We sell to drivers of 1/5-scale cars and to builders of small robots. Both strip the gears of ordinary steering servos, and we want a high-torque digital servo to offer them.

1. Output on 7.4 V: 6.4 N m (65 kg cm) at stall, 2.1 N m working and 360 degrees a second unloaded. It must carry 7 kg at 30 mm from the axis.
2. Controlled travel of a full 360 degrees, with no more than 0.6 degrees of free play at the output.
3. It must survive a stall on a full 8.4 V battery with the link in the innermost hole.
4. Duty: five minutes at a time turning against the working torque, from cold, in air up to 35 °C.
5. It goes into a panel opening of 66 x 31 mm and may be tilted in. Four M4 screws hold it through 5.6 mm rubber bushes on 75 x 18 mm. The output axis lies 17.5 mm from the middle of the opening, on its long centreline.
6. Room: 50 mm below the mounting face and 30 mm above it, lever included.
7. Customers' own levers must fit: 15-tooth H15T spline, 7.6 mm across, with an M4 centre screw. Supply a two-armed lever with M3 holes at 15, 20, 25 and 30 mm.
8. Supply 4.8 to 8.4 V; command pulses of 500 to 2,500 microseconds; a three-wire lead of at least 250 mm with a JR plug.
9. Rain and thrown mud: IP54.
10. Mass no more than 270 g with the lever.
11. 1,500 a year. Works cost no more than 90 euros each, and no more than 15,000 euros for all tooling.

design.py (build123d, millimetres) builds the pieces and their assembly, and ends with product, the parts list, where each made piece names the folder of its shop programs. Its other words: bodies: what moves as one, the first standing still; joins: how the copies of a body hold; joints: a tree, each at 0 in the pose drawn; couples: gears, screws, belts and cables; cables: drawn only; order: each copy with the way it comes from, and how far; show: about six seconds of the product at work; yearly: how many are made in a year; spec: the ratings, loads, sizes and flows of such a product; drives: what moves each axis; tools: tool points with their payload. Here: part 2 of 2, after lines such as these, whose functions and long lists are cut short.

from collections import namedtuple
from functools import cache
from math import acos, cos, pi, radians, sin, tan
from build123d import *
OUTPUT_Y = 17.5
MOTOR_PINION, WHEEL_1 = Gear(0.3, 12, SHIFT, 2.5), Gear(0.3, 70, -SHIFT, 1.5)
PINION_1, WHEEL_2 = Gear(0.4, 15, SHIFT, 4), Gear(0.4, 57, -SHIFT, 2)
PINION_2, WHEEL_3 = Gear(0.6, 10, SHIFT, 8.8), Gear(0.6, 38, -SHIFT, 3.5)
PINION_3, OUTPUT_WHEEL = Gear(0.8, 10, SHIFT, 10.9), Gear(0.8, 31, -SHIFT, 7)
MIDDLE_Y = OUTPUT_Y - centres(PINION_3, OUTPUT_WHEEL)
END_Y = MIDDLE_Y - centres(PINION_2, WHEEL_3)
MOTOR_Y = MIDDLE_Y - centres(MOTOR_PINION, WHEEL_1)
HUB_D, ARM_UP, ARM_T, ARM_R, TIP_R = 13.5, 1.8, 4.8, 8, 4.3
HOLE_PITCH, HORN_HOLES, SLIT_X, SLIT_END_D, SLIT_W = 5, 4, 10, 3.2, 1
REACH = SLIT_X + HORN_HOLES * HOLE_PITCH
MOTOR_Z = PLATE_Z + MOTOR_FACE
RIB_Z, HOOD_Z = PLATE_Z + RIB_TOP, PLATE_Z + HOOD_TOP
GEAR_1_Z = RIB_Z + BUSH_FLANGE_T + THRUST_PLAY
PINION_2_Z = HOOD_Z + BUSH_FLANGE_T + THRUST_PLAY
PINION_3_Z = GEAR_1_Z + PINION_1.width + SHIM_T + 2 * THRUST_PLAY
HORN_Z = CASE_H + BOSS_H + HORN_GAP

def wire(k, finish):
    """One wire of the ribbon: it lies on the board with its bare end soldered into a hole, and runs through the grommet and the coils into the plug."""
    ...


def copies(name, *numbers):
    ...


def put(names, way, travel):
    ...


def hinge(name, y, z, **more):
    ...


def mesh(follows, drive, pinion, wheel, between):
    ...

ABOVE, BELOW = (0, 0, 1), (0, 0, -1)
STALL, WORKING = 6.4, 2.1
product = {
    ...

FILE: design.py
    "joins": [
        *[[f"{n} wheel-1", f"{n} pinion-1", "press"] for n in ("First", "Second", "Third")],
        ["Motor pinion-1", "Motor rotor-1", "press"],
        *[[name, "Gear plate-1", "press"] for name in ("Middle pin seat-1", "Pin seat-1", "Bearing outer ring-1")],
        *[[name, "Gear cover-1", "press"] for name in ("Middle pin seat-2", "Pin seat-2", "Upper bearing outer ring-1")],
        ["Middle pin-1", "Middle pin seat-1", "press"],
        ["End pin-1", "Pin seat-1", "press"],
        ["Bearing inner ring-1", "Output gear-1", "press"],
        ["Magnet stem-1", "Output gear-1", "glue"],
        ["Magnet-1", "Magnet stem-1", "glue"],
        ["Horn-1", "Output gear-1", "clamp"],
        ["Motor-1", "Control board-1", "solder"],
        ["Thermistor-1", "Control board-1", "solder"],
        ["Thermistor-1", "Motor-1", "glue"],  # heat-conducting adhesive, put on the bead before the board goes in
        ["Insulating sheet-1", "Bottom cover-1", "glue"],
    ],
    "joints": [
        hinge("output", OUTPUT_Y, RIB_Z, range=[-180, 180]),
        hinge("third gear", MIDDLE_Y, PINION_3_Z),
        hinge("second gear", END_Y, PINION_2_Z),
        hinge("first gear", MIDDLE_Y, GEAR_1_Z),
        hinge("rotor", MOTOR_Y, MOTOR_Z),
    ],
    "couples": [  # greased
        mesh("third gear", "output", PINION_3, OUTPUT_WHEEL, ["Third pinion-1", "Output gear-1"]),
        mesh("second gear", "third gear", PINION_2, WHEEL_3, ["Second pinion-1", "Third wheel-1"]),
        mesh("first gear", "second gear", PINION_1, WHEEL_2, ["First pinion-1", "Second wheel-1"]),
        mesh("rotor", "first gear", MOTOR_PINION, WHEEL_1, ["Motor pinion-1", "First wheel-1"]),
    ],
    # At stall 7.4 V drives 8.2 A through winding, bridge and lead (0.9 ohm): 33 mN m x 261 x 0.75. Unloaded, 15700 rpm / 261.
    # The rated torque takes 2.9 A. Held, its 7 W leave through the gear plate and the case, 42 K over the air;
    # turning against it makes 13 W, which the case takes for about ten minutes from cold, or for good at half duty.
    "drives": [{"joint": "output", "by": ["Motor-1", "Motor rotor-1"], "rated": WORKING, "peak": STALL, "speed": 360, "brake": False}],
    "tools": [{"on": "Horn-1", "at": [REACH, OUTPUT_Y, HORN_Z + ARM_UP + ARM_T], "payload_kg": 7}],
    # Rails: VBAT, 4.8 to 8.4 V from the host's supply by the red and brown wires (0.5 mm2): 2.9 A at the rated torque, 9.3 A at stall for 1 s;
    #   +3V3, 20 mA, from the board's regulator to controller and sensor.
    # Plug: the usual one of such servos. Its 3 A cover the rated torque, and a stall overloads it for that second.
    # Motor: H-bridge Q1 to Q4 (35 A) with push-pull gate drivers U4 and U5, its tags soldered into the board.
    #   The gates swing to VBAT and bear its spikes when the motor reverses: the P gates are rated 12 V, the N gates 20 V.
    # Guard: shunt R1, and thermistor R2 on the motor's can, its legs soldered into the board. The controller cuts back to 3 A after 90 A2 s
    #   (1 s at stall, 4 s at 4.7 A: 40 K in the winding), and cuts out at 70 C on the can. Its firmware is left out
    # Encoder: U2 on the board, under the magnet, read over I2C. Command: pulses of 500 to 2500 us on the orange wire.
    # It has no brake and no stop button: the host cuts VBAT.
    # The three wires are one ribbon, parted only at the grommet and the plug, and are drawn singly
    "cables": [wire(-1, "#5e4040 plastic"), wire(0, "#d8303c plastic"), wire(1, "#f5a52a plastic")],
    "order": [
        {"group": "motor", "steps": [{"put": ["Motor-1", "Motor rotor-1"]}, put(["Motor pinion-1"], ABOVE, 10)]},
        *[{"group": f"{n.lower()} gear", "steps": [{"put": [f"{n} wheel-1"]}, put([f"{n} pinion-1"], way, 15)]} for n, way in (("First", ABOVE), ("Second", ABOVE), ("Third", BELOW))],
        {"group": "plate", "steps": [
            {"put": ["Gear plate-1"]},
            put(["Middle pin seat-1", "Pin seat-1"], ABOVE, 15),
            put(["Middle pin-1", "End pin-1"], ABOVE, 15),
            put(["Bearing outer ring-1", "Bearing inner ring-1"], ABOVE, 15),
            put(["Case seal-2"], BELOW, 10),
            put(["Case seal-3"], ABOVE, 25),
            put(["@motor"], BELOW, 15),
            put(copies("Motor screw", 1, 2), ABOVE, 15),
            put(["@first gear"], ABOVE, 25),
            put(["@second gear"], ABOVE, 25),
            put(["Middle shim-1"], ABOVE, 20),
            # The inner ring stands on the press's anvil, a pin of 10 through the plate's hole, so that no force passes the balls.
            put(["Output gear-1"], ABOVE, 30),
            put(["Magnet stem-1"], BELOW, 10),
            put(["Magnet-1"], BELOW, 10)]},
        {"group": "cover", "steps": [
            {"put": ["Gear cover-1"]},
            put(["Shaft seal-1"], BELOW, 30),
            put(["Upper bearing outer ring-1", "Upper bearing inner ring-1"], BELOW, 30),
            put(["Middle pin seat-2", "Pin seat-2"], BELOW, 30)]},
        {"group": "board", "steps": [{"put": ["Control board-1"]}, put(["Thermistor-1"], ABOVE, 10)]},
        {"group": "bottom", "steps": [{"put": ["Bottom cover-1"]}, put(["Insulating sheet-1"], ABOVE, 15)]},
        {"put": ["Middle case-1"]},
        put(["Case seal-1"], BELOW, 10),
        put(["@plate"], ABOVE, 35),
        put(["@third gear"], ABOVE, 25),
        put(["Middle shim-2", "Shim-1"], ABOVE, 15),
        put(["@cover"], ABOVE, 35),
        # The lead, with its plug on, is drawn through the grommet and soldered to the board first; the three go in together
        put(["Plug-1"], ABOVE, 10),
        put(["Grommet-1"], BELOW, 15),
        put(["@board"], BELOW, 20),
        put(copies("Board screw", 1, 2), BELOW, 15),
        put(["@bottom"], BELOW, 15),
        put(copies("Screw seal", 1, 2, 3, 4), BELOW, 10),
        put(copies("Case screw", 1, 2, 3, 4), BELOW, 45),
        put(["Horn-1"], ABOVE, 10),
        put(["Centre screw-1"], ABOVE, 15),
        put(["Clamp screw-1"], (0, -1, 0), 15),
        put(["Clamp screw-2"], (0, 1, 0), 15),
    ],
    "show": [
        {"move": {"output": 60}, "seconds": 0.8},
        {"move": {"output": -60}, "seconds": 1},
        {"move": {"output": 180}, "seconds": 1.4},
        {"move": {"output": -180}, "seconds": 1.8},
        {"move": {"output": 0}, "seconds": 1},
    ],
    "spec": {
        "grams": 212,
        "volts": 7.4,
        "watts": 21,  # at the rated torque; 61 at stall, until the controller cuts back
        "ip": 54,
        "loads": [{"joint": "output", "newton_metres": STALL},
                  *[{"on": "Horn-1", "newtons": round(1000 * STALL / r), "way": [0, 1, 0], "at": [r, OUTPUT_Y, HORN_Z + ARM_UP + ARM_T]} for r in (SLIT_X + HOLE_PITCH, REACH)]],
    },
}
